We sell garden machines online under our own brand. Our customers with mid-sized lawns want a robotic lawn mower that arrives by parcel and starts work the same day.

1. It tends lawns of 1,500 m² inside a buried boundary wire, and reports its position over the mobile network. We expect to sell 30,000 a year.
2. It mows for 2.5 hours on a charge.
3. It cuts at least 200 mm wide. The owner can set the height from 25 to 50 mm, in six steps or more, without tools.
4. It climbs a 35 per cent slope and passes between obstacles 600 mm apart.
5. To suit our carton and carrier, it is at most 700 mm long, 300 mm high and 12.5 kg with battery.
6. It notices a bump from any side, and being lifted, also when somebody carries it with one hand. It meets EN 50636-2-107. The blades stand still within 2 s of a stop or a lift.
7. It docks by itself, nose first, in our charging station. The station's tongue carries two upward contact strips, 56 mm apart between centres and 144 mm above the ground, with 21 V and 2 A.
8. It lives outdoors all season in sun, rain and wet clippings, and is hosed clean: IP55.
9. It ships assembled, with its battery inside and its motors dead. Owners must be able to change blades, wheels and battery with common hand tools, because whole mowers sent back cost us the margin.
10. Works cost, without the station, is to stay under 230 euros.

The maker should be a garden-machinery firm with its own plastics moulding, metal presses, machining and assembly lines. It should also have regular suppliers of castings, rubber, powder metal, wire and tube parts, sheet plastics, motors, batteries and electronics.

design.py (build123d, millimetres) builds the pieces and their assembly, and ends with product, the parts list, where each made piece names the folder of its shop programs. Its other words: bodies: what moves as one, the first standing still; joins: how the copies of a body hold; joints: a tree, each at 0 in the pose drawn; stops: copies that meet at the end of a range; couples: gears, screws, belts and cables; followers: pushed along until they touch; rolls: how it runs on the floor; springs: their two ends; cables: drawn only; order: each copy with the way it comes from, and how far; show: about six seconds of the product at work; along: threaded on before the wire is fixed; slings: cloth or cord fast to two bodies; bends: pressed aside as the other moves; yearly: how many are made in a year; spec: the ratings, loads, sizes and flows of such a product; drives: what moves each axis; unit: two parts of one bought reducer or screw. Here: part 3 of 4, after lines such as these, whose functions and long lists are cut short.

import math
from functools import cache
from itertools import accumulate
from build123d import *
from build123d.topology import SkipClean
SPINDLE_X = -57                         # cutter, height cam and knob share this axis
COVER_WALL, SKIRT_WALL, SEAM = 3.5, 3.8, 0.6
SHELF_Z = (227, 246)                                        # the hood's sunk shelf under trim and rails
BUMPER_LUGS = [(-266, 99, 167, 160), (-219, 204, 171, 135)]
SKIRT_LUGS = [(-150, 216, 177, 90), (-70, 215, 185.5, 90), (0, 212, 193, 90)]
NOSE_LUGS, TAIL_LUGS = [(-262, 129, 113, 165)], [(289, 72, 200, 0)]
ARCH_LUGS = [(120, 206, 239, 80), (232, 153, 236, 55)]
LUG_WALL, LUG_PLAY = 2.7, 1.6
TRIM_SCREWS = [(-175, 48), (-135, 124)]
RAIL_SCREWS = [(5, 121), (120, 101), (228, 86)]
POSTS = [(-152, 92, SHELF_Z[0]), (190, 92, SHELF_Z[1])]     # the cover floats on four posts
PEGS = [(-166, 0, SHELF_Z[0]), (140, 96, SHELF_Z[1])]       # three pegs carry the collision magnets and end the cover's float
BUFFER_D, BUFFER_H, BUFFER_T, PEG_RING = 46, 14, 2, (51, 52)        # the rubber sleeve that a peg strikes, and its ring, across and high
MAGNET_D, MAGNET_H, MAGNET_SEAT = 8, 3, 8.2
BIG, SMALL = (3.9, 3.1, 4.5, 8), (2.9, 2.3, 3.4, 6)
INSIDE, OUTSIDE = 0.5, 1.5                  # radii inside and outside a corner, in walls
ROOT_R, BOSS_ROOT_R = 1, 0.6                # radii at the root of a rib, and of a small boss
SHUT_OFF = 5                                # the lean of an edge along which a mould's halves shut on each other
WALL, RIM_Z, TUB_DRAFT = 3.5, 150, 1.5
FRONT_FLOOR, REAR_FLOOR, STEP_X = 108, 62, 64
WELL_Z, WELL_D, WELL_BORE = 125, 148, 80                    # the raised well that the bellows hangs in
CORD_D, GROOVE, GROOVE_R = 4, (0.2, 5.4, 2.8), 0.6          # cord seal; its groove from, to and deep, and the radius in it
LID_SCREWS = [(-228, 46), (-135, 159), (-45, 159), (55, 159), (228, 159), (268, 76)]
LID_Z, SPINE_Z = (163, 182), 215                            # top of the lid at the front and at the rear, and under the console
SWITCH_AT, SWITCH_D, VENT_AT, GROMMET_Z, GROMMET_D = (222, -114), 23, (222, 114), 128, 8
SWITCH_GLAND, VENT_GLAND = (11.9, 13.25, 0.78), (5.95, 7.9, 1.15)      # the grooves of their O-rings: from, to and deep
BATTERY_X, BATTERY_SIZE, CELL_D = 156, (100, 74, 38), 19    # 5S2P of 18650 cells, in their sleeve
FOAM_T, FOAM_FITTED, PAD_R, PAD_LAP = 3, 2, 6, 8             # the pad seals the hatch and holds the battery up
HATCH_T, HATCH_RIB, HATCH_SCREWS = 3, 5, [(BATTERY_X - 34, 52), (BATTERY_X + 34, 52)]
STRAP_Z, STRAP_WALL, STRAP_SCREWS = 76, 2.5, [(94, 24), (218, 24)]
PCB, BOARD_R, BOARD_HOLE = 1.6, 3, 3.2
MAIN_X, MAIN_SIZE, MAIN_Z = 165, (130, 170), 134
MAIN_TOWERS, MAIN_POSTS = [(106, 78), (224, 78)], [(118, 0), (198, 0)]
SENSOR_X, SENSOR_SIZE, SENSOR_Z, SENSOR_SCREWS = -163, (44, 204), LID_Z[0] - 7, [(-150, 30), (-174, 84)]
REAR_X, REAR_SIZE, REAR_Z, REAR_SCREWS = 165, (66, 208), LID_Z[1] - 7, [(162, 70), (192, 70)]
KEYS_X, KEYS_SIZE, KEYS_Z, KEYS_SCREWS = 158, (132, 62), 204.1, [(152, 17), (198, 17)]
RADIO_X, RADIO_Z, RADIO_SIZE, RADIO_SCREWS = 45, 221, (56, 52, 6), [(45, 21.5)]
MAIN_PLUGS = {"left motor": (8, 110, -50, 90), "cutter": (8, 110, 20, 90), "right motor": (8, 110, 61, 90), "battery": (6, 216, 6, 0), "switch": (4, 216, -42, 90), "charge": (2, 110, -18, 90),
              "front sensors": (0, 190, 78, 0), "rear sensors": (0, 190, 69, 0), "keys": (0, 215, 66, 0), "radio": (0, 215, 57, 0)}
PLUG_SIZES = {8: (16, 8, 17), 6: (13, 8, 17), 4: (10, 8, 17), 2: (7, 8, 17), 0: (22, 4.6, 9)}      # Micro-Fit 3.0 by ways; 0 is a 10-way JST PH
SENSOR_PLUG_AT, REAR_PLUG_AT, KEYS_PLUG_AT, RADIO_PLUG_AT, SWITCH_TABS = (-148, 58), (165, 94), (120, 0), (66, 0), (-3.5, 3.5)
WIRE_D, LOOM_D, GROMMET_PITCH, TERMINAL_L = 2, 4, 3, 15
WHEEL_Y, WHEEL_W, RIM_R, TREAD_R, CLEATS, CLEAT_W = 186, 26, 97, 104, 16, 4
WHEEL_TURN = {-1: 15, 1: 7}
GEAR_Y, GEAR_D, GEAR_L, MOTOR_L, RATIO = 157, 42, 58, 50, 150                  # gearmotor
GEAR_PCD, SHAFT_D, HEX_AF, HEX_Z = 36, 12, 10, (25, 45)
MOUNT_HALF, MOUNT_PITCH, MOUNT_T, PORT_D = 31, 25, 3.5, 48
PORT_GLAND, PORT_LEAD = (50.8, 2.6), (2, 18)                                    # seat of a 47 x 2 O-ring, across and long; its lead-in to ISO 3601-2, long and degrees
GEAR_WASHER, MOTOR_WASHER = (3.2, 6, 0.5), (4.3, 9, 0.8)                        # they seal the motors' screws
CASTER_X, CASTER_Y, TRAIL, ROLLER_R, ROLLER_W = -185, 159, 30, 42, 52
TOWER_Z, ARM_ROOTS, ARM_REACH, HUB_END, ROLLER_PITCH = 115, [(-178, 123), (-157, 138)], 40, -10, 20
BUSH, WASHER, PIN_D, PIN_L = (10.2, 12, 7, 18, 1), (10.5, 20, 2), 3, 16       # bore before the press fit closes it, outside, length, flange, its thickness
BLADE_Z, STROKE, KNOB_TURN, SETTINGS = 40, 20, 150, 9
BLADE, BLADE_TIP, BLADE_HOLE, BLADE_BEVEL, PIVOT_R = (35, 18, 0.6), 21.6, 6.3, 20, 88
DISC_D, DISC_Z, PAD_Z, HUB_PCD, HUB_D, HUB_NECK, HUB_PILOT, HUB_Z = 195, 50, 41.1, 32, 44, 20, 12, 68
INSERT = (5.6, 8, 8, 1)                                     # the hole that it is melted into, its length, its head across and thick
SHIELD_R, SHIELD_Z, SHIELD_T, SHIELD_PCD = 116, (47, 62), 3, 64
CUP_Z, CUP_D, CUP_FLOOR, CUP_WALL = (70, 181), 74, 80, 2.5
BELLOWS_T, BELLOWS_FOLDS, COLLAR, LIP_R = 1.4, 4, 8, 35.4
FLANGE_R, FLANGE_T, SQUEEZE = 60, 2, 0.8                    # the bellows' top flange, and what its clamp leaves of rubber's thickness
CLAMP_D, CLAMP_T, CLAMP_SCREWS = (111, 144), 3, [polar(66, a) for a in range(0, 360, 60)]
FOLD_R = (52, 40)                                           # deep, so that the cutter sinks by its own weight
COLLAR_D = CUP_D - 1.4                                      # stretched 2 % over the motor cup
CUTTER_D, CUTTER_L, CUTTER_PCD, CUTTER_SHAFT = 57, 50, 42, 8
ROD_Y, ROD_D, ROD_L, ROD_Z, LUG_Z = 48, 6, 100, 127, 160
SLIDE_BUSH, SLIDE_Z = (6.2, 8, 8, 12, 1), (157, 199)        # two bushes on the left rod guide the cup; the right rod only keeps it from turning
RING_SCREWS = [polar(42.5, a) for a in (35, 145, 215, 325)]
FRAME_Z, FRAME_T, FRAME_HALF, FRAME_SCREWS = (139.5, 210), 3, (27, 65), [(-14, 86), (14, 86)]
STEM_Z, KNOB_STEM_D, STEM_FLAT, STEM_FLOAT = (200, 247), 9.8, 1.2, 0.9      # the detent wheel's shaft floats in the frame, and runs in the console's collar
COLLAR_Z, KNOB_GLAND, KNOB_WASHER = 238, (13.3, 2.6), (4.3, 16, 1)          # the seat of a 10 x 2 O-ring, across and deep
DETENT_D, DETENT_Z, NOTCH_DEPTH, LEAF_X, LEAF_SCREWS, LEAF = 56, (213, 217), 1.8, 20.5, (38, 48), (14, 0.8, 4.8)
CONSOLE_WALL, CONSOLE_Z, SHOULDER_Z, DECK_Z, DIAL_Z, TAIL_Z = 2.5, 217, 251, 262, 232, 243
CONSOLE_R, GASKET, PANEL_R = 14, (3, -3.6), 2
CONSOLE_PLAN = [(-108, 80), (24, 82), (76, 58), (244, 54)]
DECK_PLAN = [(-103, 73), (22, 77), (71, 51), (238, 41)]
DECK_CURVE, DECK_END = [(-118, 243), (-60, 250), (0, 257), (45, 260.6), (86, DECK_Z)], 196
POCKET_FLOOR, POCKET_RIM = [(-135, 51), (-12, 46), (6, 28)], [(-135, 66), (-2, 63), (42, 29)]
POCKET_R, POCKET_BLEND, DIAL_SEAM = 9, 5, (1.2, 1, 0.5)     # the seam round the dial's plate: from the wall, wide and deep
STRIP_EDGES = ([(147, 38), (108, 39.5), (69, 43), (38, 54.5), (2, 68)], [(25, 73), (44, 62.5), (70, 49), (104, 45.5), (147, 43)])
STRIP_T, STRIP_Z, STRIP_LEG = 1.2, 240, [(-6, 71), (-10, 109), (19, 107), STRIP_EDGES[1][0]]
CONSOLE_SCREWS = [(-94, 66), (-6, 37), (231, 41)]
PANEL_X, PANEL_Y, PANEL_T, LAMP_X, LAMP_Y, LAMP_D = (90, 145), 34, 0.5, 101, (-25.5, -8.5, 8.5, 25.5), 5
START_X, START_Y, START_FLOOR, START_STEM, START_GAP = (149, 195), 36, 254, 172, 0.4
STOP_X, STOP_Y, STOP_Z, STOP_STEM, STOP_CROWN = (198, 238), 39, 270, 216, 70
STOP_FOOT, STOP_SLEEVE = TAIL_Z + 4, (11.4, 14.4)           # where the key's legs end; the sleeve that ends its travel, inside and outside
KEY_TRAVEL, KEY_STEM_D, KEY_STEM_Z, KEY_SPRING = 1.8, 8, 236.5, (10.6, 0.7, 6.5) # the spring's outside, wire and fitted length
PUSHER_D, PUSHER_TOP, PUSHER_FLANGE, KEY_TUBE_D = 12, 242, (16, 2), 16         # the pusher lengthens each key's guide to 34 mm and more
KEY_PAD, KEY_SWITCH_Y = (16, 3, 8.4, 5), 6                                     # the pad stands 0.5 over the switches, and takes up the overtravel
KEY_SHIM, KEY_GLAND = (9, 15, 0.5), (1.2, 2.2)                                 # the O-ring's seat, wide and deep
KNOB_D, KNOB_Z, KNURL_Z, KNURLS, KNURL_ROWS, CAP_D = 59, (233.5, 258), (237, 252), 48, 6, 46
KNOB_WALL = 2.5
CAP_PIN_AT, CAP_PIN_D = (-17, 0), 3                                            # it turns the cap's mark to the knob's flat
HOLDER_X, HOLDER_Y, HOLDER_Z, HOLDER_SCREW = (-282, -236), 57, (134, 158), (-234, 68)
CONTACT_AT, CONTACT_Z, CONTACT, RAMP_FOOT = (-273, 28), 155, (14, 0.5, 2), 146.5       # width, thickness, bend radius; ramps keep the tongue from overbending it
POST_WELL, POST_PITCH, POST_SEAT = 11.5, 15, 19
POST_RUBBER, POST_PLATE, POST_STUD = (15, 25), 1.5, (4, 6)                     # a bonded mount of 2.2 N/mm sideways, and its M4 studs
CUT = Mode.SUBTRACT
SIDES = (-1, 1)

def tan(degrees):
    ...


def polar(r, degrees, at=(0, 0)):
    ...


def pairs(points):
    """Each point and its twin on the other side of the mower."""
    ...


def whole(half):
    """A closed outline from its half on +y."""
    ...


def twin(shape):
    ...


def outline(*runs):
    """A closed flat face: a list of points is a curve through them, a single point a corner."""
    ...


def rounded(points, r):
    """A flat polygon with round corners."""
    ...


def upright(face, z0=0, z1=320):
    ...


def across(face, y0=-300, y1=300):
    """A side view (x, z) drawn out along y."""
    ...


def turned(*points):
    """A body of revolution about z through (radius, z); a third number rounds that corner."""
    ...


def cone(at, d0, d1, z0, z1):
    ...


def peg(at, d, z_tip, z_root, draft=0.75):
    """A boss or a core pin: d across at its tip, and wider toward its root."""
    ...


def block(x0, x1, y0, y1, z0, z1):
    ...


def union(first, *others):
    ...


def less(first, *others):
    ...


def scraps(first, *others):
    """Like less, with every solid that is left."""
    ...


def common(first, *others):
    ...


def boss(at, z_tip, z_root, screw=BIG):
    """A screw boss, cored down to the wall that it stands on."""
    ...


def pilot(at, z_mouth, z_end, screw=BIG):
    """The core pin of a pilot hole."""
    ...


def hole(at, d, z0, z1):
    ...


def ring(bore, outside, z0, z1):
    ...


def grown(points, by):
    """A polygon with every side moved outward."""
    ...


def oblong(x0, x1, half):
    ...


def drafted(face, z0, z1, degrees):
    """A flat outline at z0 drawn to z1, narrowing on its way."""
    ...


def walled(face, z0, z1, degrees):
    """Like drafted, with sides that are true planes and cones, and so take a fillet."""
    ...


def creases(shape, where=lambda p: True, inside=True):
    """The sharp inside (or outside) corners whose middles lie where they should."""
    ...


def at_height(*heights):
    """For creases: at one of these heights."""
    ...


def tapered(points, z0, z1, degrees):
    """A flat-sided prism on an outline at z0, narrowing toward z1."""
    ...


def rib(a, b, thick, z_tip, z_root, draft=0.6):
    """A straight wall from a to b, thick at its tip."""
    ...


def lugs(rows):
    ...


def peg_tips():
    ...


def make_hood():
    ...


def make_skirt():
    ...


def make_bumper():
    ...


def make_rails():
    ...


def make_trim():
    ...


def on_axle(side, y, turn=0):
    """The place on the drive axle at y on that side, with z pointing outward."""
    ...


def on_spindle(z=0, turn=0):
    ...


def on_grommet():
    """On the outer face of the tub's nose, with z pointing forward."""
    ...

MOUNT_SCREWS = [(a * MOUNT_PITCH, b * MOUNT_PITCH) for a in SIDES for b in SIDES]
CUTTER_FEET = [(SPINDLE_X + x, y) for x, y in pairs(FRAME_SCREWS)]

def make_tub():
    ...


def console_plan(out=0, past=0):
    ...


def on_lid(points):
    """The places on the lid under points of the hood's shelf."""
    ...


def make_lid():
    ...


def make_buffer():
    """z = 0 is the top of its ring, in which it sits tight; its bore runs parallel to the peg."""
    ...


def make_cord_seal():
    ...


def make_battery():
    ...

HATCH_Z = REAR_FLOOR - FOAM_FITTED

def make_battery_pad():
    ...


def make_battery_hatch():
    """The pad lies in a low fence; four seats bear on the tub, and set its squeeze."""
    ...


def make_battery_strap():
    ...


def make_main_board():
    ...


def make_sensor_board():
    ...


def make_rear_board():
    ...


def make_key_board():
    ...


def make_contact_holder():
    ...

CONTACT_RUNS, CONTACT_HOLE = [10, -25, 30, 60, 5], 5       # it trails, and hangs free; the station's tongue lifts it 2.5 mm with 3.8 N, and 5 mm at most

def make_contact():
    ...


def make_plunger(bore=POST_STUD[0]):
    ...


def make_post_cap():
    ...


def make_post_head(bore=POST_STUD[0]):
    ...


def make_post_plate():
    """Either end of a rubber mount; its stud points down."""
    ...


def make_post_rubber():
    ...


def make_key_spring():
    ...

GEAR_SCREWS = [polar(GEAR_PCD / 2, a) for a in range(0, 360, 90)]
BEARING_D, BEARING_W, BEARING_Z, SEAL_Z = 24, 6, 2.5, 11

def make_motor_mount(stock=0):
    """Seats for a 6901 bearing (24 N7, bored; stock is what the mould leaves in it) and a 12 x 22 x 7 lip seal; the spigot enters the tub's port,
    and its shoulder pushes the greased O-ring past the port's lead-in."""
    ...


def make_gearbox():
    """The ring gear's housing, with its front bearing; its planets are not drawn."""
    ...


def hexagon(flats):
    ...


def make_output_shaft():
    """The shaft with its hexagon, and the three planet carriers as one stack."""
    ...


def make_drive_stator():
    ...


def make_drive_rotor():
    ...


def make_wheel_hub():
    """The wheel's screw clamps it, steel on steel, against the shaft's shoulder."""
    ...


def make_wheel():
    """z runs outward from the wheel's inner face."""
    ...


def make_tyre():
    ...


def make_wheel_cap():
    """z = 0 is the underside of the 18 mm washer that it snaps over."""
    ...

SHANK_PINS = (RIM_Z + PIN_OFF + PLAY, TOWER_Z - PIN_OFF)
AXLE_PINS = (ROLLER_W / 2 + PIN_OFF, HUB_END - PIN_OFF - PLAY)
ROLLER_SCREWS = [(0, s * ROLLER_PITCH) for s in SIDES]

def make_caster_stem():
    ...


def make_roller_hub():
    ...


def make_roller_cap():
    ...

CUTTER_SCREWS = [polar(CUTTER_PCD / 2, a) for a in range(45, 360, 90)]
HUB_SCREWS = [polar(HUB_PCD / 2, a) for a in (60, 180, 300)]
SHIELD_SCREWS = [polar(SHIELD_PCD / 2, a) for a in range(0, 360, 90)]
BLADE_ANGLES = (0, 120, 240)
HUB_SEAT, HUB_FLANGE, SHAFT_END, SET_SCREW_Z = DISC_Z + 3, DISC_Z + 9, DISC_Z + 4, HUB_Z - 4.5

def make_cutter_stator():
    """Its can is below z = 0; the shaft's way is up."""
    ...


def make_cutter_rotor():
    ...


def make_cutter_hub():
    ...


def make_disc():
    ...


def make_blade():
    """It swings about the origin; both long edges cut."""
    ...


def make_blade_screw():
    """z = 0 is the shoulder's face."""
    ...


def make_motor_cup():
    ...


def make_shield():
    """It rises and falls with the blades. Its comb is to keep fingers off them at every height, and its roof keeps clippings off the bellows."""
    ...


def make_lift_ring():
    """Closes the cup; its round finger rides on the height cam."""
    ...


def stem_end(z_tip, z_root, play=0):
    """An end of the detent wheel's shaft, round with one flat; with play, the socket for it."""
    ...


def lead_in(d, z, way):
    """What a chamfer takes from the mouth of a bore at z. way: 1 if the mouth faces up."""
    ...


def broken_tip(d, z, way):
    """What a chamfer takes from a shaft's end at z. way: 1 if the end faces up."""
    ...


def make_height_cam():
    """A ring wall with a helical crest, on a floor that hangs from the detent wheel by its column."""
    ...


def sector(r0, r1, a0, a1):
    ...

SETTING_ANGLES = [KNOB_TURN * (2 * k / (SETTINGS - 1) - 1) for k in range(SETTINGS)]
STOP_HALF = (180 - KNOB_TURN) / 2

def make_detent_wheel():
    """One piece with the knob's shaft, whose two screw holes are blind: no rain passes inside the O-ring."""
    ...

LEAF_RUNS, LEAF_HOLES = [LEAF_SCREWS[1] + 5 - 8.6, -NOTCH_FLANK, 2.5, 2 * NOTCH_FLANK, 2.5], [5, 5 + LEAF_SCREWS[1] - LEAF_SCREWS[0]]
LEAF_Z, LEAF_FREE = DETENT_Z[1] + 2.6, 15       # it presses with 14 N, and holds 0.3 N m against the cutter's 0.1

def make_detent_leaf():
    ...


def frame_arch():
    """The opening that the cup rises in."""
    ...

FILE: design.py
def make_cutter_frame():
    (z0, z1), (x, y) = FRAME_Z, FRAME_HALF
    top = z1 + FRAME_T
    with BuildPart() as frame:
        add(walled(rounded(oblong(-x, x, y - 5.5), 6), top, z0, -2.5))
        add(upright(rounded(oblong(-x + 5, x - 5, FRAME_SCREWS[0][1] + 6), 5), z0, z0 + FRAME_T))
        fillet(creases(frame.part, at_height(z0 + FRAME_T)), INSIDE * FRAME_T)
        add(walled(rounded(oblong(-x + 2.6, x - 2.6, y - 8), 3.4), z1, z0 - 1, -2.5), mode=CUT)
        fillet(creases(frame.part, at_height(z1)), INSIDE * FRAME_T)
        add(frame_arch(), mode=CUT)
        foot = FRAME_SCREWS[0][1]
        add([Solid.make_loft([Wire.make_polygon([(a * t, s * b, z) for a, b in ((-1, y - 5), (1, y - 5), (1, reach), (-1, reach))]) for t, reach, z in ((1.3, foot + 4, z0 + 2), (0.9, y - 4.2, z0 + 30))]) for s in SIDES])
        fillet(creases(frame.part, lambda p: abs(p.X) < 2), ROOT_R)
        # the cup's tall lug rises into a tower; each rod ends in a socket, which also ends the lift
        end, roof, socket = ROD_Z + ROD_L, SLIDE_Z[1] + SLIDE_BUSH[4] + STROKE, CUP_Z[1] + 3 + STROKE
        add([peg((0, -ROD_Y), 18.4, roof + 2.5, top - 1), peg((0, -ROD_Y), 10.4, end, roof), peg((0, ROD_Y), 10.4, socket, z1 + 1)])
        add(peg((0, -ROD_Y), 14.2, roof, z1 - 1), mode=CUT)
        for s, mouth in zip(SIDES, (roof, socket)):
            add([hole((0, s * ROD_Y), ROD_D + 0.1, mouth, end), Location((0, s * ROD_Y)) * lead_in(ROD_D + 0.1, mouth, -1)], mode=CUT)
        add(upright(sector(DETENT_D / 2 + STEM_FLOAT + 0.6, DETENT_D / 2 + 5.5, 270 - STOP_HALF, 270 + STOP_HALF), top - 1, top + 3))
        for at in [(LEAF_X, y) for y in LEAF_SCREWS]:
            add(peg(at, SMALL[3], LEAF_Z, top - 1))
            add(pilot(at, LEAF_Z, z1 - 1, SMALL), mode=CUT)
        fillet([edge for edge in creases(frame.part, at_height(z1, top, roof + 2.5)) if edge.is_closed], BOSS_ROOT_R)
        add([hole((0, 0), KNOB_STEM_D + 0.25 + 2 * STEM_FLOAT, z1, top)] + [hole(p, BIG[2], z0, z0 + FRAME_T) for p in pairs(FRAME_SCREWS)], mode=CUT)
    return frame.part


def bellows_line(out=0):
    """The inner face from the lip under the cup up to the flange, or the face further out."""
    z0, z1, count = CUP_Z[0] + COLLAR, WELL_Z - FLANGE_T, 2 * BELLOWS_FOLDS + 1
    folds = [(FOLD_R[k % 2] + out * 1.8, z0 + (z1 - z0) * (k + 1) / count) for k in range(count)]
    return [(LIP_R, CUP_Z[0] - out), (COLLAR_D / 2 + out, CUP_Z[0] - out), (COLLAR_D / 2 + out, z0 - out), *folds]


def make_bellows():
    with BuildPart() as bellows:
        add(turned(*bellows_line(), (FOLD_R[0], WELL_Z), (FLANGE_R, WELL_Z), (FLANGE_R, WELL_Z - FLANGE_T), *bellows_line(BELLOWS_T)[::-1]))
    return bellows.part


def make_bellows_clamp():
    """It passes over the folds and seats on the well's roof, at z = 0; two ribs keep it flat between its screws."""
    bore, r, step, gap = CLAMP_D[0] / 2, CLAMP_D[1] / 2, FLANGE_R + 0.6, SQUEEZE * FLANGE_T
    with BuildPart() as clamp:
        add(turned((bore, -gap), (step, -gap), (step, 0), (r, 0), (r - 0.15, -9), (r - 1.75, -9), (r - 1.85, -CLAMP_T, ROOT_R), (step + 1.35, -CLAMP_T, ROOT_R), (step + 1.25, -9), (step - 0.5, -9),
                   (step - 0.6, -gap - 2.6, ROOT_R), (bore, -gap - 2.6)))
        add([hole(p, SMALL[2], -CLAMP_T, 0) for p in CLAMP_SCREWS], mode=CUT)
    return clamp.part


# ================================================================ console
@cache
def console_body(wall=0):
    """Upright sides, a bevelled shoulder and the deck, which falls toward the nose and steps down under the stop key."""
    levels = [(CONSOLE_PLAN, 0.9 - wall, CONSOLE_Z - bool(wall)), (CONSOLE_PLAN, -wall, SHOULDER_Z - 0.4 * wall), (DECK_PLAN, -1.1 * wall, DECK_Z + 1 - 0.5 * wall)]
    sides = Solid.make_loft([rounded(grown(whole(plan), out), CONSOLE_R + out).outer_wire().moved(Location((0, 0, z))) for plan, out, z in levels], True)
    end = DECK_END - wall
    above = across(outline([(x, z - wall) for x, z in DECK_CURVE], (end, DECK_Z - wall), (end + 0.6, TAIL_Z - wall), (260, TAIL_Z - wall), (260, 280), (DECK_CURVE[0][0], 280)), -100, 100)
    return less(sides, above)


def dial_pocket(wall=0):
    levels = [(POCKET_FLOOR, DIAL_Z - wall), (POCKET_RIM, DECK_Z + 2 - wall)]
    return Solid.make_loft([rounded(grown(whole(plan), 0.7 * wall), POCKET_R + 0.7 * wall).outer_wire().moved(Location((0, 0, z))) for plan, z in levels], True)


def pocketed():
    """The console's outside, with the pocket's rim blended into the deck, and its inside corners rounded."""
    body = less(console_body(), dial_pocket())
    deck = max((f for f in body.faces() if f.geom_type == GeomType.EXTRUSION), key=lambda f: f.area)
    rim = [e for e in deck.edges() if dial_pocket().shell().distance_to(e @ 0.5) < 0.01]
    body = body.fillet(POCKET_BLEND, rim)
    return body.fillet(INSIDE * CONSOLE_WALL, creases(body))


def dial_seam():
    edge, width, depth = DIAL_SEAM
    plan = lambda by: upright(rounded(grown(whole(POCKET_FLOOR), -by), POCKET_R - by), DIAL_Z - depth, DIAL_Z + 0.1)
    return less(plan(edge), plan(edge + width))


def start_plan(out=0, past=0):
    return rounded(oblong(START_X[0] - out, START_X[1] + out + past, START_Y + out), 5 + out)


def strip_leg(gap=0):
    """The zone of the leg that runs down the console's side; the mould shuts along its leaning ends."""
    return tapered([(x + math.copysign(gap, x), y + gap) for x, y in STRIP_LEG], SHOULDER_Z, STRIP_Z - 4 * gap, SHUT_OFF)


def strip_prism(gap=0):
    inner, outer = STRIP_EDGES
    inner, outer = [(x + gap * (x > 140), y - gap) for x, y in inner], [(x + gap * (x > 140 or x < 30), y + gap) for x, y in outer]
    plan = outline(inner, *((x + math.copysign(gap, x), y + gap) for x, y in STRIP_LEG[:3]), outer)
    return union(upright(plan, SHOULDER_Z, 275), strip_leg(gap))


def key_guide(x, top):
    """The bores for a key's pusher and its stem. The shim under the spring shuts the greased 8 x 1.5 O-ring in its seat; the ring is soft, so that the key returns."""
    lip, floor, recess, step = top - KEY_SHIM[2], top - KEY_SHIM[2] - KEY_GLAND[1], KEY_SHIM[1] / 2 + 0.2, PUSHER_TOP + 0.5
    stem, wide = lambda z: KEY_STEM_D / 2 + (z - KEY_STEM_Z) * tan(0.6), PUSHER_D / 2 + 0.13
    bore = turned((0, CONSOLE_Z), (wide + 0.4, CONSOLE_Z), (wide, CONSOLE_Z + 0.4), (wide - 0.25, step), (stem(step) + 0.14, step), (stem(floor) + 0.15, floor), (stem(floor) + KEY_GLAND[0], floor),
                  (stem(floor) + KEY_GLAND[0], lip), (recess, lip), (recess, top + 1), (0, top + 1))
    return Location((x, 0)) * bore


STOP_SEAT = STOP_Z - 2.5 - KEY_SPRING[2]
GLAND_Z = COLLAR_Z - KNOB_GLAND[1]


def make_console():
    w = CONSOLE_WALL
    recess = less(strip_prism(0.15), console_body(STRIP_T))
    well = walled(start_plan(START_GAP, 20), START_FLOOR, DECK_Z + 1, -2)
    outside = less(pocketed(), dial_seam(), well.fillet(START_GAP, creases(well, at_height(START_FLOOR), inside=False)), recess, twin(recess))
    room = less(console_body(w), dial_pocket(w), walled(start_plan(START_GAP + w, 20), START_FLOOR - w, DECK_Z, -2))
    room = room.fillet(INSIDE * w, creases(room, lambda p: p.Z > CONSOLE_Z, inside=False))
    bosses = [boss(p, SPINE_Z, 250) for p in pairs(CONSOLE_SCREWS)]
    tubes = [peg((x, 0), KEY_TUBE_D, CONSOLE_Z, z, 0.55) for x, z in ((START_STEM, START_FLOOR), (STOP_STEM, TAIL_Z))]
    with SkipClean(), BuildPart() as console:
        add(outside)
        add(scraps(room, *bosses, *tubes), mode=CUT)
        add([peg((STOP_STEM, 0), KEY_SHIM[1] + 0.2, STOP_SEAT - KEY_SHIM[2], TAIL_Z - 1), *(common(b, block(-200, 300, -99, 99, SPINE_Z, CONSOLE_Z + 1)) for b in bosses)])
        add([key_guide(START_STEM, START_FLOOR), key_guide(STOP_STEM, STOP_SEAT)], mode=CUT)
        # the knob's shaft runs in a collar that stands above the rain on the dial; the knob's hub keeps the O-ring in its seat
        r, seat = KNOB_STEM_D / 2 + 0.24, KNOB_GLAND[0] / 2
        add(peg((SPINDLE_X, 0), KNOB_GLAND[0] + 4.2, COLLAR_Z, DIAL_Z - 1))
        roots = at_height(DIAL_Z, TAIL_Z, TAIL_Z - w, START_FLOOR - w)
        fillet([edge for edge in creases(console.part, roots) if edge.is_closed], BOSS_ROOT_R)
        add(on_spindle() * turned((0, DIAL_Z - w), (r + 1.2, DIAL_Z - w), (r + 0.05, DIAL_Z - 1), (r, GLAND_Z), (seat, GLAND_Z), (seat, COLLAR_Z), (0, COLLAR_Z)), mode=CUT)
        # a tick where the knob's finger mark stands at each height
        add([rib(*(polar(r, a, (SPINDLE_X, 0)) for r in (34, 41)), 1.2, DIAL_Z - 0.4, DIAL_Z + 0.5, 0) for a in SETTING_ANGLES], mode=CUT)
        add(upright(panel_plan(0.2), DECK_Z - PANEL_T, DECK_Z + 1), mode=CUT)
        add([hole((LAMP_X, y), LAMP_D, DECK_Z - w - 1, DECK_Z) for y in LAMP_Y], mode=CUT)
    return console.part


@cache
def strip_solids():
    return console_body(), less(strip_prism(), console_body(STRIP_T))


def make_strip_right():
    outside, kept = strip_solids()
    with SkipClean(), BuildPart() as strip:
        add(outside)
        add(kept, mode=Mode.INTERSECT)
    return strip.part


def make_strip_left():
    right = make_strip_right()
    with SkipClean(), BuildPart() as strip:
        add(mirror(right, Plane.XZ, mode=Mode.PRIVATE))
    return strip.part


def panel_plan(out=0):
    return rounded(oblong(PANEL_X[0] - out, PANEL_X[1] + out, PANEL_Y + out), PANEL_R + out)


def make_status_panel():
    with BuildPart() as panel:
        with BuildSketch():
            add(panel_plan())
            with Locations(*[(LAMP_X, y) for y in LAMP_Y]):
                Circle(LAMP_D / 2 + 0.1, mode=CUT)
        extrude(amount=PANEL_T)
    return panel.part


def make_light_guide():
    """Four rods on a bar, from the key board's lamps up to the panel."""
    bar = DECK_Z - CONSOLE_WALL
    with BuildPart() as guide:
        add(upright(rounded(oblong(LAMP_X - 4, LAMP_X + 4, LAMP_Y[-1] + 4), 3), bar - 2, bar))
        add([shape for y in LAMP_Y for shape in (hole((LAMP_X, y), LAMP_D - 0.2, bar, DECK_Z), peg((LAMP_X, y), 3.4, KEYS_Z + 2, bar - 1, 0.55))])
    return guide.part


def make_console_gasket():
    with BuildPart() as gasket:
        with BuildSketch():
            add(console_plan(GASKET[0]))
            add(console_plan(GASKET[1]), mode=CUT)
        extrude(amount=FOAM_T)
    return gasket.part


def key_stem(x, top):
    """Its root has the largest radius that the spring's last turn clears."""
    r, seat = KEY_STEM_D / 2, KEY_SPRING[0] / 2
    stem = turned((0, KEY_STEM_Z), (r, KEY_STEM_Z), (r + (top - KEY_STEM_Z) * tan(0.6), top, 0.5), (seat, top), (seat, top + 0.5), (0, top + 0.5))
    return less(Location((x, 0)) * stem, pilot((x, 0), KEY_STEM_Z, top + 1), Location((x, 0)) * broken_tip(KEY_STEM_D, KEY_STEM_Z, -1))


def make_key_pusher():
    """Screwed to a key's stem, it runs in the console's tube; its flange keeps the key in, and carries the pad."""
    r, stem, (flange, t), seat = PUSHER_D / 2, KEY_STEM_D / 2 + 0.12, PUSHER_FLANGE, KEY_STEM_Z - 2.5
    with BuildPart() as pusher:
        add(turned((4.1, CONSOLE_Z - t), (flange / 2, CONSOLE_Z - t), (flange / 2, CONSOLE_Z), (r, CONSOLE_Z), (r - 0.24, PUSHER_TOP - 0.5), (r - 0.6, PUSHER_TOP), (stem + 0.4, PUSHER_TOP), (stem + 0.06, PUSHER_TOP - 0.4),
                   (stem, KEY_STEM_Z), (BIG[2] / 2, KEY_STEM_Z), (BIG[2] / 2, seat), (3.9, seat)))
    return pusher.part


def make_start_key():
    """A raised bar with a hollow for the finger in front of it, and a dimple behind."""
    top, foot = START_FLOOR + KEY_SPRING[2] + 2, START_FLOOR + KEY_TRAVEL
    def bar(inset_, z):
        body = drafted(rounded(oblong(START_X[0] + 3 + inset_, START_STEM + 9 - inset_, START_Y - 3 - inset_), 5 - inset_), z - 0.5, z + 4, 35)
        return less(body, drafted(rounded(oblong(START_X[0] - 9, START_STEM - 13 + inset_, START_Y - 12 + inset_), 4), z - 0.6, z + 5, -35))
    with BuildPart() as key:
        add([drafted(start_plan(), foot, top, 2), bar(0, top)])
        add(walled(start_plan(-1.8), foot - 1, top - 2, 2), mode=CUT)
        fillet(creases(key.part, at_height(top - 2)), ROOT_R)
        add(less(bar(0.3, top - 2), peg((START_STEM, 0), KEY_SPRING[0] + 0.2, top - 3, top + 3)), mode=CUT)
        fillet([edge for edge in creases(key.part, at_height(top + 2)) if edge.is_closed], BOSS_ROOT_R)
        add(key_stem(START_STEM, top - 2))
        add([pilot((START_STEM, 0), KEY_STEM_Z, top + 2), cone((START_STEM + 15, 0), 7, 10, top - 0.5, top + 0.1)], mode=CUT)
    return key.part


def stop_key_gaps():
    """Only the key's two legs reach down toward the console. Pressed at one end, it has switched before that leg lands."""
    (x0, x1), foot, hem = STOP_X, STOP_FOOT - 1, STOP_Z - 12
    sides = (((x0 - 40, hem), (x0 + 2, hem), (x0 + 6, foot), (x0 - 40, foot)), ((x0 + 12, foot), (x0 + 26, hem), (x1 + 40, hem), (x1 + 40, foot)))
    return union(rib((x0 - 5, 0), (x1 + 5, 0), 2 * STOP_Y - 10, hem, foot, 8), *(across(outline(*corners), -80, 80) for corners in sides))

def make_stop_key():
    """Its top is crowned, and a lip runs along its front edge. A sleeve round the spring stops it on the shim."""
    (x0, x1), foot, roof, tip = STOP_X, STOP_FOOT, STOP_Z - 2.5, STOP_SEAT + KEY_TRAVEL
    def cap(plan, z, top, r):
        crown = Solid.make_cylinder(STOP_CROWN, 200, Plane((STOP_STEM + 4, -100, top - STOP_CROWN), x_dir=(0, 0, -1), z_dir=(0, 1, 0)))
        body = common(drafted(plan, z, top + 1, 4), crown)
        return body.fillet(r, body.faces().sort_by(Axis.Z)[-1].edges())
    plan = lambda wall: rounded(oblong(x0 + wall, x1 - wall, STOP_Y + 2 - wall), 8 - wall)
    with BuildPart() as key:
        add([cap(plan(0), foot, STOP_Z + 0.8, 4.5), cap(rounded(oblong(x0 - 0.7, x0 + 8, STOP_Y - 7), 4), foot, STOP_Z + 1.3, 2)])
        add([cap(plan(2.5), foot - 0.2, roof + 0.8, 2), stop_key_gaps()], mode=CUT)
        inner, outer = (d / 2 for d in STOP_SLEEVE)
        sleeve = turned((0, roof), (inner, roof, 0.3), (inner + 0.1, tip), (outer, tip), (outer + 0.1, roof + 1), (0, roof + 1))
        add(less(Location((STOP_STEM, 0)) * sleeve, pilot((STOP_STEM, 0), KEY_STEM_Z, roof + 1)))
        fillet(creases(key.part, lambda p: abs(math.hypot(p.X - STOP_STEM, p.Y) - outer) < 0.5), BOSS_ROOT_R)
        add(key_stem(STOP_STEM, roof))
    return key.part


KNOB_SEAT = STEM_Z[1] + 2.7
KNOB_HUB_R, KNOB_WELL_R = KNOB_WASHER[1] / 2 - 0.8, KNOB_WASHER[1] / 2 + 2.5


def knob_drains():
    return [hole((0, s * (KNOB_HUB_R + KNOB_WELL_R) / 2), 2, STEM_Z[1] - 4, STEM_Z[1] + 0.2) for s in SIDES]


def make_knob():
    r, (z0, z1), (k0, k1) = KNOB_D / 2, KNOB_Z, KNURL_Z
    row = (k1 - k0) / KNURL_ROWS
    rows = [p for k in range(KNURL_ROWS) for p in ((r - 0.25 * k, k0 + row * k), (r - 0.25 * k - 0.04, k0 + row * (k + 0.7)))]
    band, seat = r - 0.25 * KNURL_ROWS, z1 - 1.5
    shoulder = [(band, k1), (band - 0.6, z1 - 2.6), (CAP_D / 2 + 1.6, z1)]
    # the cap's ring reaches down into a drained well, round the washer on the hub
    hub, well, foot, top, bend = KNOB_HUB_R, KNOB_WELL_R, COLLAR_Z + 0.3, STEM_Z[1], INSIDE * KNOB_WALL
    with BuildPart() as knob:
        add(turned((r - 3.2, z0), (r - 1, z0), (r, z0 + 2), *rows, shoulder, (CAP_D / 2 + 0.3, z1), (CAP_D / 2 + 0.3, seat), (well + 0.12, seat), (well, top, ROOT_R), (hub + 0.05, top, ROOT_R), (hub, KNOB_SEAT),
                   (BIG[2] / 2, KNOB_SEAT), (BIG[2] / 2, foot), (hub, foot), (hub + 0.1, top - 2.4, bend), (well + 2.3, top - 2.4, KNOB_WALL), (well + 2.42, seat - KNOB_WALL, bend),
                   (band - 4.6, seat - KNOB_WALL, KNOB_WALL), (band - 3, k1 - 1)))
        flute = Solid.make_loft([Wire.make_polygon([(at, 0, z), (at + 2.4, 2.1, z), (at + 2.4, -2.1, z)]) for at, z in ((r - 0.9, k0), (band - 1, z1 - 1))], True)
        add([flute.rotate(Axis.Z, 360 * (k + 0.5) / KNURLS) for k in range(KNURLS)], mode=CUT)
        add([stem_end(top, foot - 1, 0.06), lead_in(KNOB_STEM_D + 0.2, foot, -1), hole(CAP_PIN_AT, CAP_PIN_D + 0.2, seat - 3, seat)], mode=CUT)
        add(knob_drains(), mode=CUT)
    return knob.part


def make_knob_cap():
    """It snaps over the knob's washer, and is prised off at a notch."""
    z, r = KNOB_Z[1] - 1.5, KNOB_WASHER[1] / 2
    with BuildPart() as cap:
        add(turned((0, z + 1.8), (CAP_D / 2 - 0.4, z + 1.8), (CAP_D / 2, z + 1.4), (CAP_D / 2, z), (r + 1.55, z), (r + 1.45, KNOB_SEAT - 2.3), (r + 0.2, KNOB_SEAT - 2.3),
                   (r - 0.3, KNOB_SEAT - 0.9), (r - 0.3, KNOB_SEAT - 0.5), (r + 0.08, KNOB_SEAT), (r + 0.08, KNOB_SEAT + 1.2), (r, z), (0, z)))
        add(peg(CAP_PIN_AT, CAP_PIN_D, z - 3, z))
        with BuildSketch(Plane.XY.offset(z + 1.3)):
            with Locations((CAP_D / 2, 0)):
                SlotOverall(30, 8)
        extrude(amount=1, mode=CUT)       # the finger mark
        add(block(CAP_D / 2 - 1, CAP_D, -2.5, 2.5, z, z + 2), mode=CUT)
    return cap.part


# ================================================================ bought parts
def lathed(*points):
    with BuildPart() as piece:
        add(turned(*points))
    return piece.part


def screw(d, length, head, high, key, crown=0.66, point=0.12):
    """The head's underside lies on z = 0; key is its socket across flats."""
    with BuildPart() as piece:
        add(turned((0, -length), (d * max(0.1, 0.5 - point), -length), (d / 2, point * d - length), (d / 2, 0), (head / 2, 0), (head / 2, high * (crown - 0.1)), (head / 2 * crown, high), (0, high)))
        add(tapered(hexagon(key), 0.45 * high, high, 0), mode=CUT)
    return piece.part


def make_big_screw():
    return screw(BIG[0], 13, 7.4, 3.24, 3.2, point=0.8)


def make_small_screw():
    return screw(SMALL[0], 9.5, 5.5, 2.41, 2.4, point=0.8)


def make_gear_screw():
    return screw(3, 8, 5.5, 3, 2.5, 0.92)


def make_wheel_screw():
    return screw(6, 12, 10.5, 3.3, 4, 0.48)


def make_cutter_screw():
    return screw(4, 8, 7.6, 2.2, 2.5, 0.48)


def make_set_screw():
    with BuildPart() as piece:
        add(turned((0, -6), (1.55, -6), (2, -5.5), (2, 0), (0, 0)))
        add(tapered(hexagon(2), -2.3, 0, 0), mode=CUT)
    return piece.part


def tube(bore, outside, z0, z1):
    with BuildPart() as piece:
        add(ring(bore, outside, z0, z1))
    return piece.part


def make_insert():
    """z = 0 is the face of its head. Its knurl, 6.3 across, is melted into the hole's wall."""
    d, length, head, t = INSERT
    return lathed((2, 0), (2, -length), (d / 2, -length), (d / 2, -t), (head / 2, -t), (head / 2, 0))


def make_stem_washer():
    return tube(*WASHER[:2], 0, WASHER[2])


def make_wheel_washer():
    return tube(6.4, 18, 0, 1.6)


def make_knob_washer():
    return tube(*KNOB_WASHER[:2], 0, KNOB_WASHER[2])


def make_key_shim():
    return tube(*KEY_SHIM[:2], -KEY_SHIM[2], 0)


def make_key_pad():
    """Its stem, below z = 0, is pushed into the pusher's bore."""
    head, high, stem, long = KEY_PAD
    return lathed((0, -long), (stem / 2 - 0.6, -long), (stem / 2, 1 - long), (stem / 2, 0), (head / 2, 0), (head / 2, high), (0, high))


def make_gear_washer():
    return tube(*GEAR_WASHER[:2], 0, GEAR_WASHER[2])


def make_motor_washer():
    return tube(*MOTOR_WASHER[:2], 0, MOTOR_WASHER[2])


def make_inner_ring():
    return tube(SHAFT_D, 15.8, 0, BEARING_W)


def make_outer_ring():
    return tube(15.9, BEARING_D, 0, BEARING_W)


def flanged_bush(bore, outside, length, flange, t):
    return lathed((bore / 2, t - length), (outside / 2 - 0.45, t - length), (outside / 2, t - length + 0.8), (outside / 2, 0), (flange / 2, 0), (flange / 2, t), (bore / 2 + 0.3, t), (bore / 2, t - 0.3))


def make_bush():
    return flanged_bush(*BUSH)


def make_slide_bush():
    return flanged_bush(*SLIDE_BUSH)


def make_spring_pin():
    r, end = PIN_D / 2, PIN_L / 2
    with BuildPart() as pin:
        add(turned((r - 0.6, -end), (r - 0.25, -end), (r, 0.6 - end), (r, end - 0.6), (r - 0.25, end), (r - 0.6, end)))
        add(block(-0.15, 0.15, -PIN_D, 0, -end, end), mode=CUT)
    return pin.part


def make_guide_rod():
    r = ROD_D / 2
    return lathed((0, 0), (r - 0.6, 0), (r, 0.6), (r, ROD_L - 0.6), (r - 0.6, ROD_L), (0, ROD_L))


def make_magnet():
    return lathed((0, 0), (MAGNET_D / 2, 0), (MAGNET_D / 2, MAGNET_H), (0, MAGNET_H))


def lip_seal(shaft, outside=22, w=7):
    """The air side lies on z = 0."""
    r, h = shaft / 2, (outside - shaft) / 2
    case = [(0.93, 0), (1, 0.1), (1, 0.9), (0.93, 1), (0.76, 1), (0.72, 0.95), (0.72, 0.28)]
    lips = [(0.3, 0.28), (0.25, 0.42), (0.36, 0.66), (0.36, 0.88), (0.23, 0.95), (0, 0.72), (0.2, 0.28), (0, 0.1), (0, 0.04), (0.22, 0)]
    return lathed(*[(r + a * h, b * w) for a, b in case], *[(r + a * w, b * w) for a, b in lips])


def make_wheel_seal():
    return lip_seal(SHAFT_D)


def make_cutter_seal():
    return lip_seal(CUTTER_SHAFT)


def o_ring(bore, cord):
    with BuildPart() as piece:
        Torus((bore + cord) / 2, cord / 2)
    return piece.part


def make_port_ring():
    return o_ring(PORT_D - 1, 2)


def make_knob_ring():
    return o_ring(10, 2)


def make_key_ring():
    return o_ring(KEY_STEM_D, 1.5)


def make_switch_ring():
    return o_ring(SWITCH_D + 1, 1)


def make_vent_ring():
    return o_ring(12, 1.5)


def make_grommet():
    """z = 0 is the wall's outer face; its waist is 0.8 over the hole, and its two holes are tight on the charging wires."""
    r = GROMMET_D / 2
    with BuildPart() as grommet:
        add(turned((0, 1.8), (r + 1.4, 1.8), (r + 2, 1.2), (r + 2, 0), (r + 0.4, 0), (r + 0.4, -WALL), (r + 1.2, -WALL), (r, -WALL - 1.8), (0, -WALL - 1.8)))
        add([hole(p, WIRE_D, -6, 2) for p in pairs([(0, GROMMET_PITCH / 2)])], mode=CUT)
    return grommet.part


def make_vent():
    """z = 0 is the floor's outer face."""
    inner, outer, deep = VENT_GLAND
    return lathed((0, 4.5), (8, 4.5), (9, 3.5), (9, 0), (outer, 0), (outer, deep), (inner, deep), (inner, -WALL), (6.5, -WALL - 0.1), (5.6, -WALL - 4), (4.4, -WALL - 4), (4.4, 2), (0, 2))


def make_switch_body():
    """z = 0 is the floor's outer face; two sprung wings snap behind it."""
    r = SWITCH_D / 2
    with BuildPart() as body:
        add(turned((0, -14), (r - 0.05, -14), (r - 0.05, 0), (r + 2.5, 0), (r + 2.5, 1.2), (r + 1.7, 2), (0, 2)))
        add(ring(2 * SWITCH_GLAND[0], 2 * SWITCH_GLAND[1], 0, SWITCH_GLAND[2]), mode=CUT)
        add([across(outline((s * (r - 1), -WALL), (s * (r + 0.6), -WALL), (s * (r - 0.4), -13), (s * (r - 1), -13)), -2.5, 2.5) for s in SIDES])
        Sphere(8.4, mode=CUT)
        add([block(-2.4, 2.4, y - 0.4, y + 0.4, -22, -14) for y in SWITCH_TABS])
    return body.part


def make_switch_rocker():
    with BuildPart() as rocker:
        Sphere(8.3)
        add([block(-9, 9, -9, 9, -9, -4), Rot(10, 0, 0) * block(-12, 12, -12, 12, 2.6, 12)], mode=CUT)
    return rocker.part


def make_terminal():
    """The ring lies on z = 0 and the wire leaves along +x."""
    with BuildPart() as terminal:
        add([hole((0, 0), 5.7, 0, 0.75), block(0, 6, -1.4, 1.4, 0, 0.75), Solid.make_cylinder(2.15, TERMINAL_L - 5, Plane((5, 0, 2.2), z_dir=(1, 0, 0)))])
        add(hole((0, 0), 3.2, 0, 0.75), mode=CUT)
    return terminal.part


def plug(ways):
    """A header with its keyed plug in it, and the plug's latch."""
    length, width, height = PLUG_SIZES[ways]
    with BuildPart() as piece:
        Box(length, width, 0.58 * height, align=(Align.CENTER, Align.CENTER, Align.MIN))
        Box(length - 0.8, width - 0.8, height, align=(Align.CENTER, Align.CENTER, Align.MIN))
        add(block(-1.6, 1.6, 0, width / 2 + 0.1 * height, 0.35 * height, 0.9 * height))
    return piece.part


def make_motor_plug():
    return plug(8)


def make_battery_plug():
    return plug(6)


def make_switch_plug():
    return plug(4)


def make_charge_plug():
    return plug(2)


def make_signal_plug():
    return plug(0)


def make_radio():
    length, width, height = RADIO_SIZE
    with BuildPart() as radio:
        add(upright(rounded(oblong(-length / 2, length / 2, width / 2), 2), 0, 2))
        add([block(2, length / 2, -16, 16, 2, height), block(-length / 2 + 2, -1, -12.5, 12.5, 2, height)])       # modem's can, patch aerial
        add([hole((x - RADIO_X, y), 3.2, 0, 2) for x, y in pairs(RADIO_SCREWS)], mode=CUT)
    return radio.part


# ================================================================ places
FLIP = Rot(180, 0, 0)
LID_TOP = RIM_Z + WALL


def at(point, z, turn=0):
    return Location((point[0], point[1], z), turn)


def on_caster(side):
    return at((CASTER_X, side * CASTER_Y), 0)


def on_roller(side, y=0):
    """On a roller's axle, with z along +y."""
    return on_caster(side) * Location((TRAIL, y, ROLLER_R)) * Rot(-90, 0, 0)


def on_contact(side, z):
    return at((CONTACT_AT[0], side * CONTACT_AT[1]), z)


def on_plug(name):
    _, x, y, turn = MAIN_PLUGS[name]
    return at((x, y), MAIN_Z + PCB, turn)


def plugs(ways):
    return [name for name, row in MAIN_PLUGS.items() if row[0] == ways]


def wheel_place(side, y):
    return on_axle(side, y, WHEEL_TURN[side])


PIVOTS = [polar(PIVOT_R, a, (SPINDLE_X, 0)) for a in BLADE_ANGLES]
KEY_STEMS, KEY_SEATS = (START_STEM, STOP_STEM), (START_FLOOR, STOP_SEAT)
SIGNAL_PLUGS = [*map(on_plug, plugs(0)), *(at(point, z, turn) * FLIP for point, z, turn in (
    (SENSOR_PLUG_AT, SENSOR_Z - PCB, 90), (REAR_PLUG_AT, REAR_Z - PCB, 0), (KEYS_PLUG_AT, KEYS_Z - PCB, 90), (RADIO_PLUG_AT, RADIO_Z, 90)))]


if __name__ == "__main__":
    big, small, m4 = make_big_screw(), make_small_screw(), make_cutter_screw()
    bush, washer, pin, magnet = make_bush(), make_stem_washer(), make_spring_pin(), make_magnet()
    mount, gearbox, shaft, stator, rotor = make_motor_mount(), make_gearbox(), make_output_shaft(), make_drive_stator(), make_drive_rotor()
    wheel, tyre, wheel_cap, gear_screw, wheel_screw, wheel_washer = make_wheel(), make_tyre(), make_wheel_cap(), make_gear_screw(), make_wheel_screw(), make_wheel_washer()
    inner_ring, outer_ring, wheel_seal, port_ring = make_inner_ring(), make_outer_ring(), make_wheel_seal(), make_port_ring()
    stem, roller_hub, roller_cap, rod = make_caster_stem(), make_roller_hub(), make_roller_cap(), make_guide_rod()
    blade, blade_screw, insert, contact, terminal = make_blade(), make_blade_screw(), make_insert(), make_contact(), make_terminal()
    plunger, post_cap, post_plate, post_rubber, post_head, buffer = make_plunger(), make_post_cap(), make_post_plate(), make_post_rubber(), make_post_head(), make_buffer()
    key_spring, key_ring, key_shim, key_pusher, key_pad = make_key_spring(), make_key_ring(), make_key_shim(), make_key_pusher(), make_key_pad()
    gear_washer, motor_washer, wheel_hub, slide_bush = make_gear_washer(), make_motor_washer(), make_wheel_hub(), make_slide_bush()
    motor_plug, signal_plug = make_motor_plug(), make_signal_plug()
    assembly = Compound(children=[
        Location() * make_tub(),  # Tub-1
        Location((0, 0, RIM_Z - GROOVE[2] / 2)) * make_cord_seal(),  # Cord seal-1
        Location() * make_lid(),  # Lid-1
        *[at(p, LID_TOP) * big for p in pairs(LID_SCREWS)],  # Lid screw
        at(SWITCH_AT, REAR_FLOOR) * FLIP * make_switch_body(),  # Main switch-1
        at(SWITCH_AT, REAR_FLOOR) * FLIP * make_switch_rocker(),  # Switch rocker-1
        at(SWITCH_AT, REAR_FLOOR - SWITCH_GLAND[2] / 2) * make_switch_ring(),  # Switch O-ring-1
        at(VENT_AT, REAR_FLOOR) * FLIP * make_vent(),  # Vent-1
        at(VENT_AT, REAR_FLOOR - VENT_GLAND[2] / 2) * make_vent_ring(),  # Vent O-ring-1
        on_grommet() * make_grommet(),  # Grommet-1
        *[at(p, p[2] + PEG_RING[1]) * buffer for p in on_lid(PEGS)],  # Bump buffer

        *[on_axle(s, GEAR_Y) * mount for s in SIDES],  # Motor mount
        *[on_axle(s, GEAR_Y - PORT_LEAD[0] - PORT_GLAND[1] / 2) * port_ring for s in SIDES],  # Port O-ring
        *[on_axle(s, GEAR_Y) * at(p, MOUNT_T) * big for s in SIDES for p in MOUNT_SCREWS],  # Mount screw
        *[on_axle(s, GEAR_Y) * gearbox for s in SIDES],  # Gearbox
        *[on_axle(s, GEAR_Y) * at(p, MOUNT_T) * gear_washer for s in SIDES for p in GEAR_SCREWS],  # Gearbox sealing washer
        *[on_axle(s, GEAR_Y) * at(p, MOUNT_T + GEAR_WASHER[2]) * gear_screw for s in SIDES for p in GEAR_SCREWS],  # Gearbox screw, thread lock
        *[on_axle(s, GEAR_Y - GEAR_L) * stator for s in SIDES],  # Drive stator
        *[on_axle(s, GEAR_Y - GEAR_L) * rotor for s in SIDES],  # Drive rotor
        *[wheel_place(s, GEAR_Y) * shaft for s in SIDES],  # Output shaft
        *[on_axle(s, GEAR_Y + BEARING_Z) * inner_ring for s in SIDES],  # Wheel bearing inner ring
        *[on_axle(s, GEAR_Y + BEARING_Z) * outer_ring for s in SIDES],  # Wheel bearing outer ring
        *[on_axle(s, GEAR_Y + SEAL_Z + 7) * FLIP * wheel_seal for s in SIDES],  # Wheel shaft seal
        *[wheel_place(s, WHEEL_Y) * wheel_hub for s in SIDES],  # Wheel hub
        *[wheel_place(s, WHEEL_Y) * wheel for s in SIDES],  # Wheel
        *[wheel_place(s, WHEEL_Y) * tyre for s in SIDES],  # Tyre
        *[wheel_place(s, GEAR_Y + HEX_Z[1]) * wheel_washer for s in SIDES],  # Wheel washer
        *[wheel_place(s, GEAR_Y + HEX_Z[1] + 1.6) * wheel_screw for s in SIDES],  # Wheel screw, thread lock
        *[wheel_place(s, GEAR_Y + HEX_Z[1]) * wheel_cap for s in SIDES],  # Wheel cap

        *[on_caster(s) * stem for s in SIDES],  # Caster stem
        *[on_caster(s) * place * bush for s in SIDES for place in (Pos(Z=RIM_Z), Pos(Z=TOWER_Z) * FLIP)],  # Swivel bush
        *[on_caster(s) * Pos(Z=z) * washer for s in SIDES for z in (SHANK_PINS[0] - PIN_D / 2 - WASHER[2], SHANK_PINS[1] + PIN_D / 2)],  # Swivel washer
        *[on_caster(s) * Pos(Z=z) * Rot(90, 0, 0) * pin for s in SIDES for z in SHANK_PINS],  # Swivel pin
        *[on_roller(s) * roller_hub for s in SIDES],  # Roller hub
        *[on_roller(s) * Rot(0, 180, 0) * roller_cap for s in SIDES],  # Roller cap
        *[on_roller(s) * at(p, -2.5) * FLIP * small for s in SIDES for p in ROLLER_SCREWS],  # Roller screw
        *[place * bush for s in SIDES for place in (on_roller(s, ROLLER_W / 2), on_roller(s, HUB_END) * FLIP)],  # Roller bush
        *[on_roller(s, y) * washer for s in SIDES for y in (AXLE_PINS[0] - PIN_D / 2 - WASHER[2], AXLE_PINS[1] + PIN_D / 2)],  # Roller washer
        *[on_caster(s) * Location((TRAIL, y, ROLLER_R), 90) * pin for s in SIDES for y in AXLE_PINS],  # Roller pin

        *[at((SPINDLE_X, s * ROD_Y), ROD_Z) * rod for s in SIDES],  # Guide rod
        on_spindle() * make_motor_cup(),  # Motor cup-1
        *[place * slide_bush for place in (at((SPINDLE_X, -ROD_Y), SLIDE_Z[0]) * FLIP, at((SPINDLE_X, -ROD_Y), SLIDE_Z[1]))],  # Slide bush
        on_spindle(CUP_FLOOR) * FLIP * make_cutter_stator(),  # Cutter stator-1
        on_spindle(CUP_FLOOR) * FLIP * make_cutter_rotor(),  # Cutter rotor-1
        *[on_spindle() * at(p, CUP_FLOOR - 3) * FLIP * motor_washer for p in CUTTER_SCREWS],  # Motor sealing washer
        *[on_spindle() * at(p, CUP_FLOOR - 3 - MOTOR_WASHER[2]) * FLIP * m4 for p in CUTTER_SCREWS],  # Cutter motor screw, thread lock
        on_spindle(CUP_Z[0]) * make_cutter_seal(),  # Cutter shaft seal-1
        on_spindle() * make_lift_ring(),  # Lift ring-1
        *[on_spindle() * at(p, CUP_Z[1] + 3) * small for p in RING_SCREWS],  # Ring screw
        on_spindle() * make_height_cam(),  # Height cam-1
        on_spindle() * make_cutter_frame(),  # Cutter frame-1
        *[at(p, FRAME_Z[0] + FRAME_T) * big for p in CUTTER_FEET],  # Frame screw
        on_spindle() * make_detent_wheel(),  # Detent wheel-1
        on_spindle(STEM_Z[0] - 2.7) * FLIP * big,  # Cam screw-1
        at((SPINDLE_X + LEAF_X, LEAF_SCREWS[1] + LEAF_HOLES[0]), LEAF_Z, -90) * make_detent_leaf(),  # Detent leaf-1
        *[at((SPINDLE_X + LEAF_X, y), LEAF_Z + LEAF[1]) * small for y in LEAF_SCREWS],  # Leaf screw
        on_spindle() * make_bellows(),  # Bellows-1
        on_spindle(WELL_Z) * make_bellows_clamp(),  # Bellows clamp-1
        *[on_spindle() * at(p, WELL_Z - CLAMP_T) * FLIP * small for p in CLAMP_SCREWS],  # Clamp screw
        on_spindle() * make_cutter_hub(),  # Cutter hub-1
        Location((SPINDLE_X + CUTTER_SHAFT / 2 + 5.5, 0, SET_SCREW_Z)) * Rot(0, 90, 0) * make_set_screw(),  # Hub set screw, thread lock-1
        on_spindle(DISC_Z) * FLIP * m4,  # Hub screw, thread lock-1
        on_spindle() * make_shield(),  # Blade shield-1
        *[on_spindle() * at(p, CUP_Z[0] - SHIELD_T) * FLIP * small for p in SHIELD_SCREWS],  # Shield screw
        on_spindle() * make_disc(),  # Blade disc-1
        *[on_spindle() * at(p, DISC_Z) * FLIP * m4 for p in HUB_SCREWS],  # Disc screw, thread lock
        *[at(p, PAD_Z) * FLIP * insert for p in PIVOTS],  # Disc insert
        *[at(p, BLADE_Z, a) * blade for p, a in zip(PIVOTS, BLADE_ANGLES)],  # Blade
        *[at(p, PAD_Z) * FLIP * blade_screw for p in PIVOTS],  # Blade screw, thread lock

        Location() * make_battery_hatch(),  # Battery hatch-1
        *[at(p, REAR_FLOOR - WALL) * FLIP * big for p in pairs(HATCH_SCREWS)],  # Hatch screw
        Location((BATTERY_X, 0, HATCH_Z)) * make_battery_pad(),  # Battery pad-1
        Location((BATTERY_X, 0, REAR_FLOOR)) * make_battery(),  # Battery-1
        Location() * make_battery_strap(),  # Battery strap-1
        *[at(p, STRAP_Z + STRAP_WALL) * big for p in pairs(STRAP_SCREWS)],  # Strap screw
        Location((MAIN_X, 0, MAIN_Z)) * make_main_board(),  # Main board-1
        *[at(p, MAIN_Z + PCB) * small for p in pairs(MAIN_TOWERS + MAIN_POSTS)],  # Main board screw
        *[on_plug(name) * motor_plug for name in plugs(8)],  # Motor plug
        on_plug("battery") * make_battery_plug(),  # Battery plug-1
        on_plug("switch") * make_switch_plug(),  # Switch plug-1
        on_plug("charge") * make_charge_plug(),  # Charge plug-1
        *[place * signal_plug for place in SIGNAL_PLUGS],  # Signal plug
        Location((SENSOR_X, 0, SENSOR_Z)) * FLIP * make_sensor_board(),  # Sensor board-1
        *[at(p, SENSOR_Z - PCB) * FLIP * small for p in pairs(SENSOR_SCREWS)],  # Sensor board screw
        Location((REAR_X, 0, REAR_Z)) * FLIP * make_rear_board(),  # Rear sensor board-1
        *[at(p, REAR_Z - PCB) * FLIP * small for p in pairs(REAR_SCREWS)],  # Rear board screw
        Location((RADIO_X, 0, RADIO_Z)) * make_radio(),  # Radio module-1
        *[at(p, RADIO_Z + 2) * small for p in pairs(RADIO_SCREWS)],  # Radio screw
        Location() * make_contact_holder(),  # Contact holder-1
        *[at(p, RIM_Z + 2.5) * big for p in pairs([HOLDER_SCREW])],  # Holder screw
        *[on_contact(s, CONTACT_Z - CONTACT[1]) * Pos(X=-CONTACT_HOLE) * contact for s in SIDES],  # Charging contact
        *[on_contact(s, CONTACT_Z - CONTACT[1]) * Rot(Z=s * 90) * FLIP * terminal for s in SIDES],  # Ring terminal
        *[on_contact(s, CONTACT_Z - CONTACT[1] - 0.75) * FLIP * small for s in SIDES],  # Contact screw

        Location((0, 0, SPINE_Z)) * make_console_gasket(),  # Console gasket-1
        Location() * make_console(),  # Console-1
        *[at(p, SPINE_Z - WALL) * FLIP * big for p in pairs(CONSOLE_SCREWS)],  # Console screw
        Location() * make_strip_left(),  # Left inlay-1
        Location() * make_strip_right(),  # Right inlay-1
        Location((0, 0, DECK_Z - PANEL_T)) * make_status_panel(),  # Status panel-1
        Location() * make_light_guide(),  # Light guide-1
        Location((KEYS_X, 0, KEYS_Z - PCB)) * make_key_board(),  # Key board-1
        *[at(p, KEYS_Z - PCB) * FLIP * small for p in pairs(KEYS_SCREWS)],  # Key board screw
        Location() * make_start_key(),  # Start key-1
        Location() * make_stop_key(),  # Stop key-1
        *[at((x, 0), z) * key_spring for x, z in zip(KEY_STEMS, KEY_SEATS)],  # Key spring
        *[at((x, 0), z) * key_shim for x, z in zip(KEY_STEMS, KEY_SEATS)],  # Key shim
        *[at((x, 0), z - KEY_SHIM[2] - KEY_GLAND[1] + 0.75) * key_ring for x, z in zip(KEY_STEMS, KEY_SEATS)],  # Key O-ring
        *[at((x, 0), CONSOLE_Z - PUSHER_FLANGE[1]) * FLIP * key_pad for x in KEY_STEMS],  # Key pad
        *[at((x, 0), 0) * key_pusher for x in KEY_STEMS],  # Key pusher
        *[at((x, 0), KEY_STEM_Z - 2.5) * FLIP * big for x in KEY_STEMS],  # Key screw
        on_spindle(GLAND_Z + 1) * make_knob_ring(),  # Knob O-ring-1
        on_spindle() * make_knob(),  # Height knob-1
        on_spindle(KNOB_SEAT) * make_knob_washer(),  # Knob washer-1
        on_spindle(KNOB_SEAT + KNOB_WASHER[2]) * big,  # Knob screw-1
        on_spindle() * make_knob_cap(),  # Knob cap-1

        *[at(p, p[2]) * plunger for p in on_lid(POSTS)],  # Plunger
        *[at(p, p[2]) * magnet for p in on_lid(POSTS)],  # Lift magnet
        *[at(p, p[2] + POST_WELL) * post_cap for p in on_lid(POSTS)],  # Post cap
        *[at((x + s * POST_PITCH, y), z + POST_WELL + 2.5) * small for x, y, z in on_lid(POSTS) for s in SIDES],  # Post cap screw
        *[at(p, p[2] + POST_SEAT) * post_plate for p in on_lid(POSTS)],  # Post lower plate
        *[at(p, p[2] + POST_SEAT) * post_rubber for p in on_lid(POSTS)],  # Post rubber
        *[at(p, p[2] + POST_SEAT + POST_RUBBER[1]) * FLIP * post_plate for p in on_lid(POSTS)],  # Post upper plate
        *[at(p, p[2] + POST_SEAT + POST_RUBBER[1]) * post_head for p in on_lid(POSTS)],  # Post head

        Location() * make_hood(),  # Hood-1
        *[Location(p) * magnet for p in peg_tips()],  # Collision magnet
        Location() * make_trim(),  # Trim-1
        *[at(p, SHELF_Z[0] - COVER_WALL) * FLIP * small for p in pairs(TRIM_SCREWS)],  # Trim screw
        Location() * make_rails(),  # Rails-1
        *[at(p, SHELF_Z[1] - COVER_WALL) * FLIP * small for p in pairs(RAIL_SCREWS)],  # Rail screw
        Location() * make_bumper(),  # Bumper-1
        *[at(p, p[2] - LUG_WALL) * FLIP * big for p in lugs(BUMPER_LUGS)],  # Bumper screw
        Location() * make_skirt(),  # Skirt-1
        *[at(p, p[2] - LUG_WALL) * FLIP * big for p in lugs(NOSE_LUGS + SKIRT_LUGS + ARCH_LUGS + TAIL_LUGS)],  # Skirt screw
    ])


# ================================================================ product
def copies(name, last, first=1):
    return [f"{name}-{k}" for k in range(first, last + 1)]
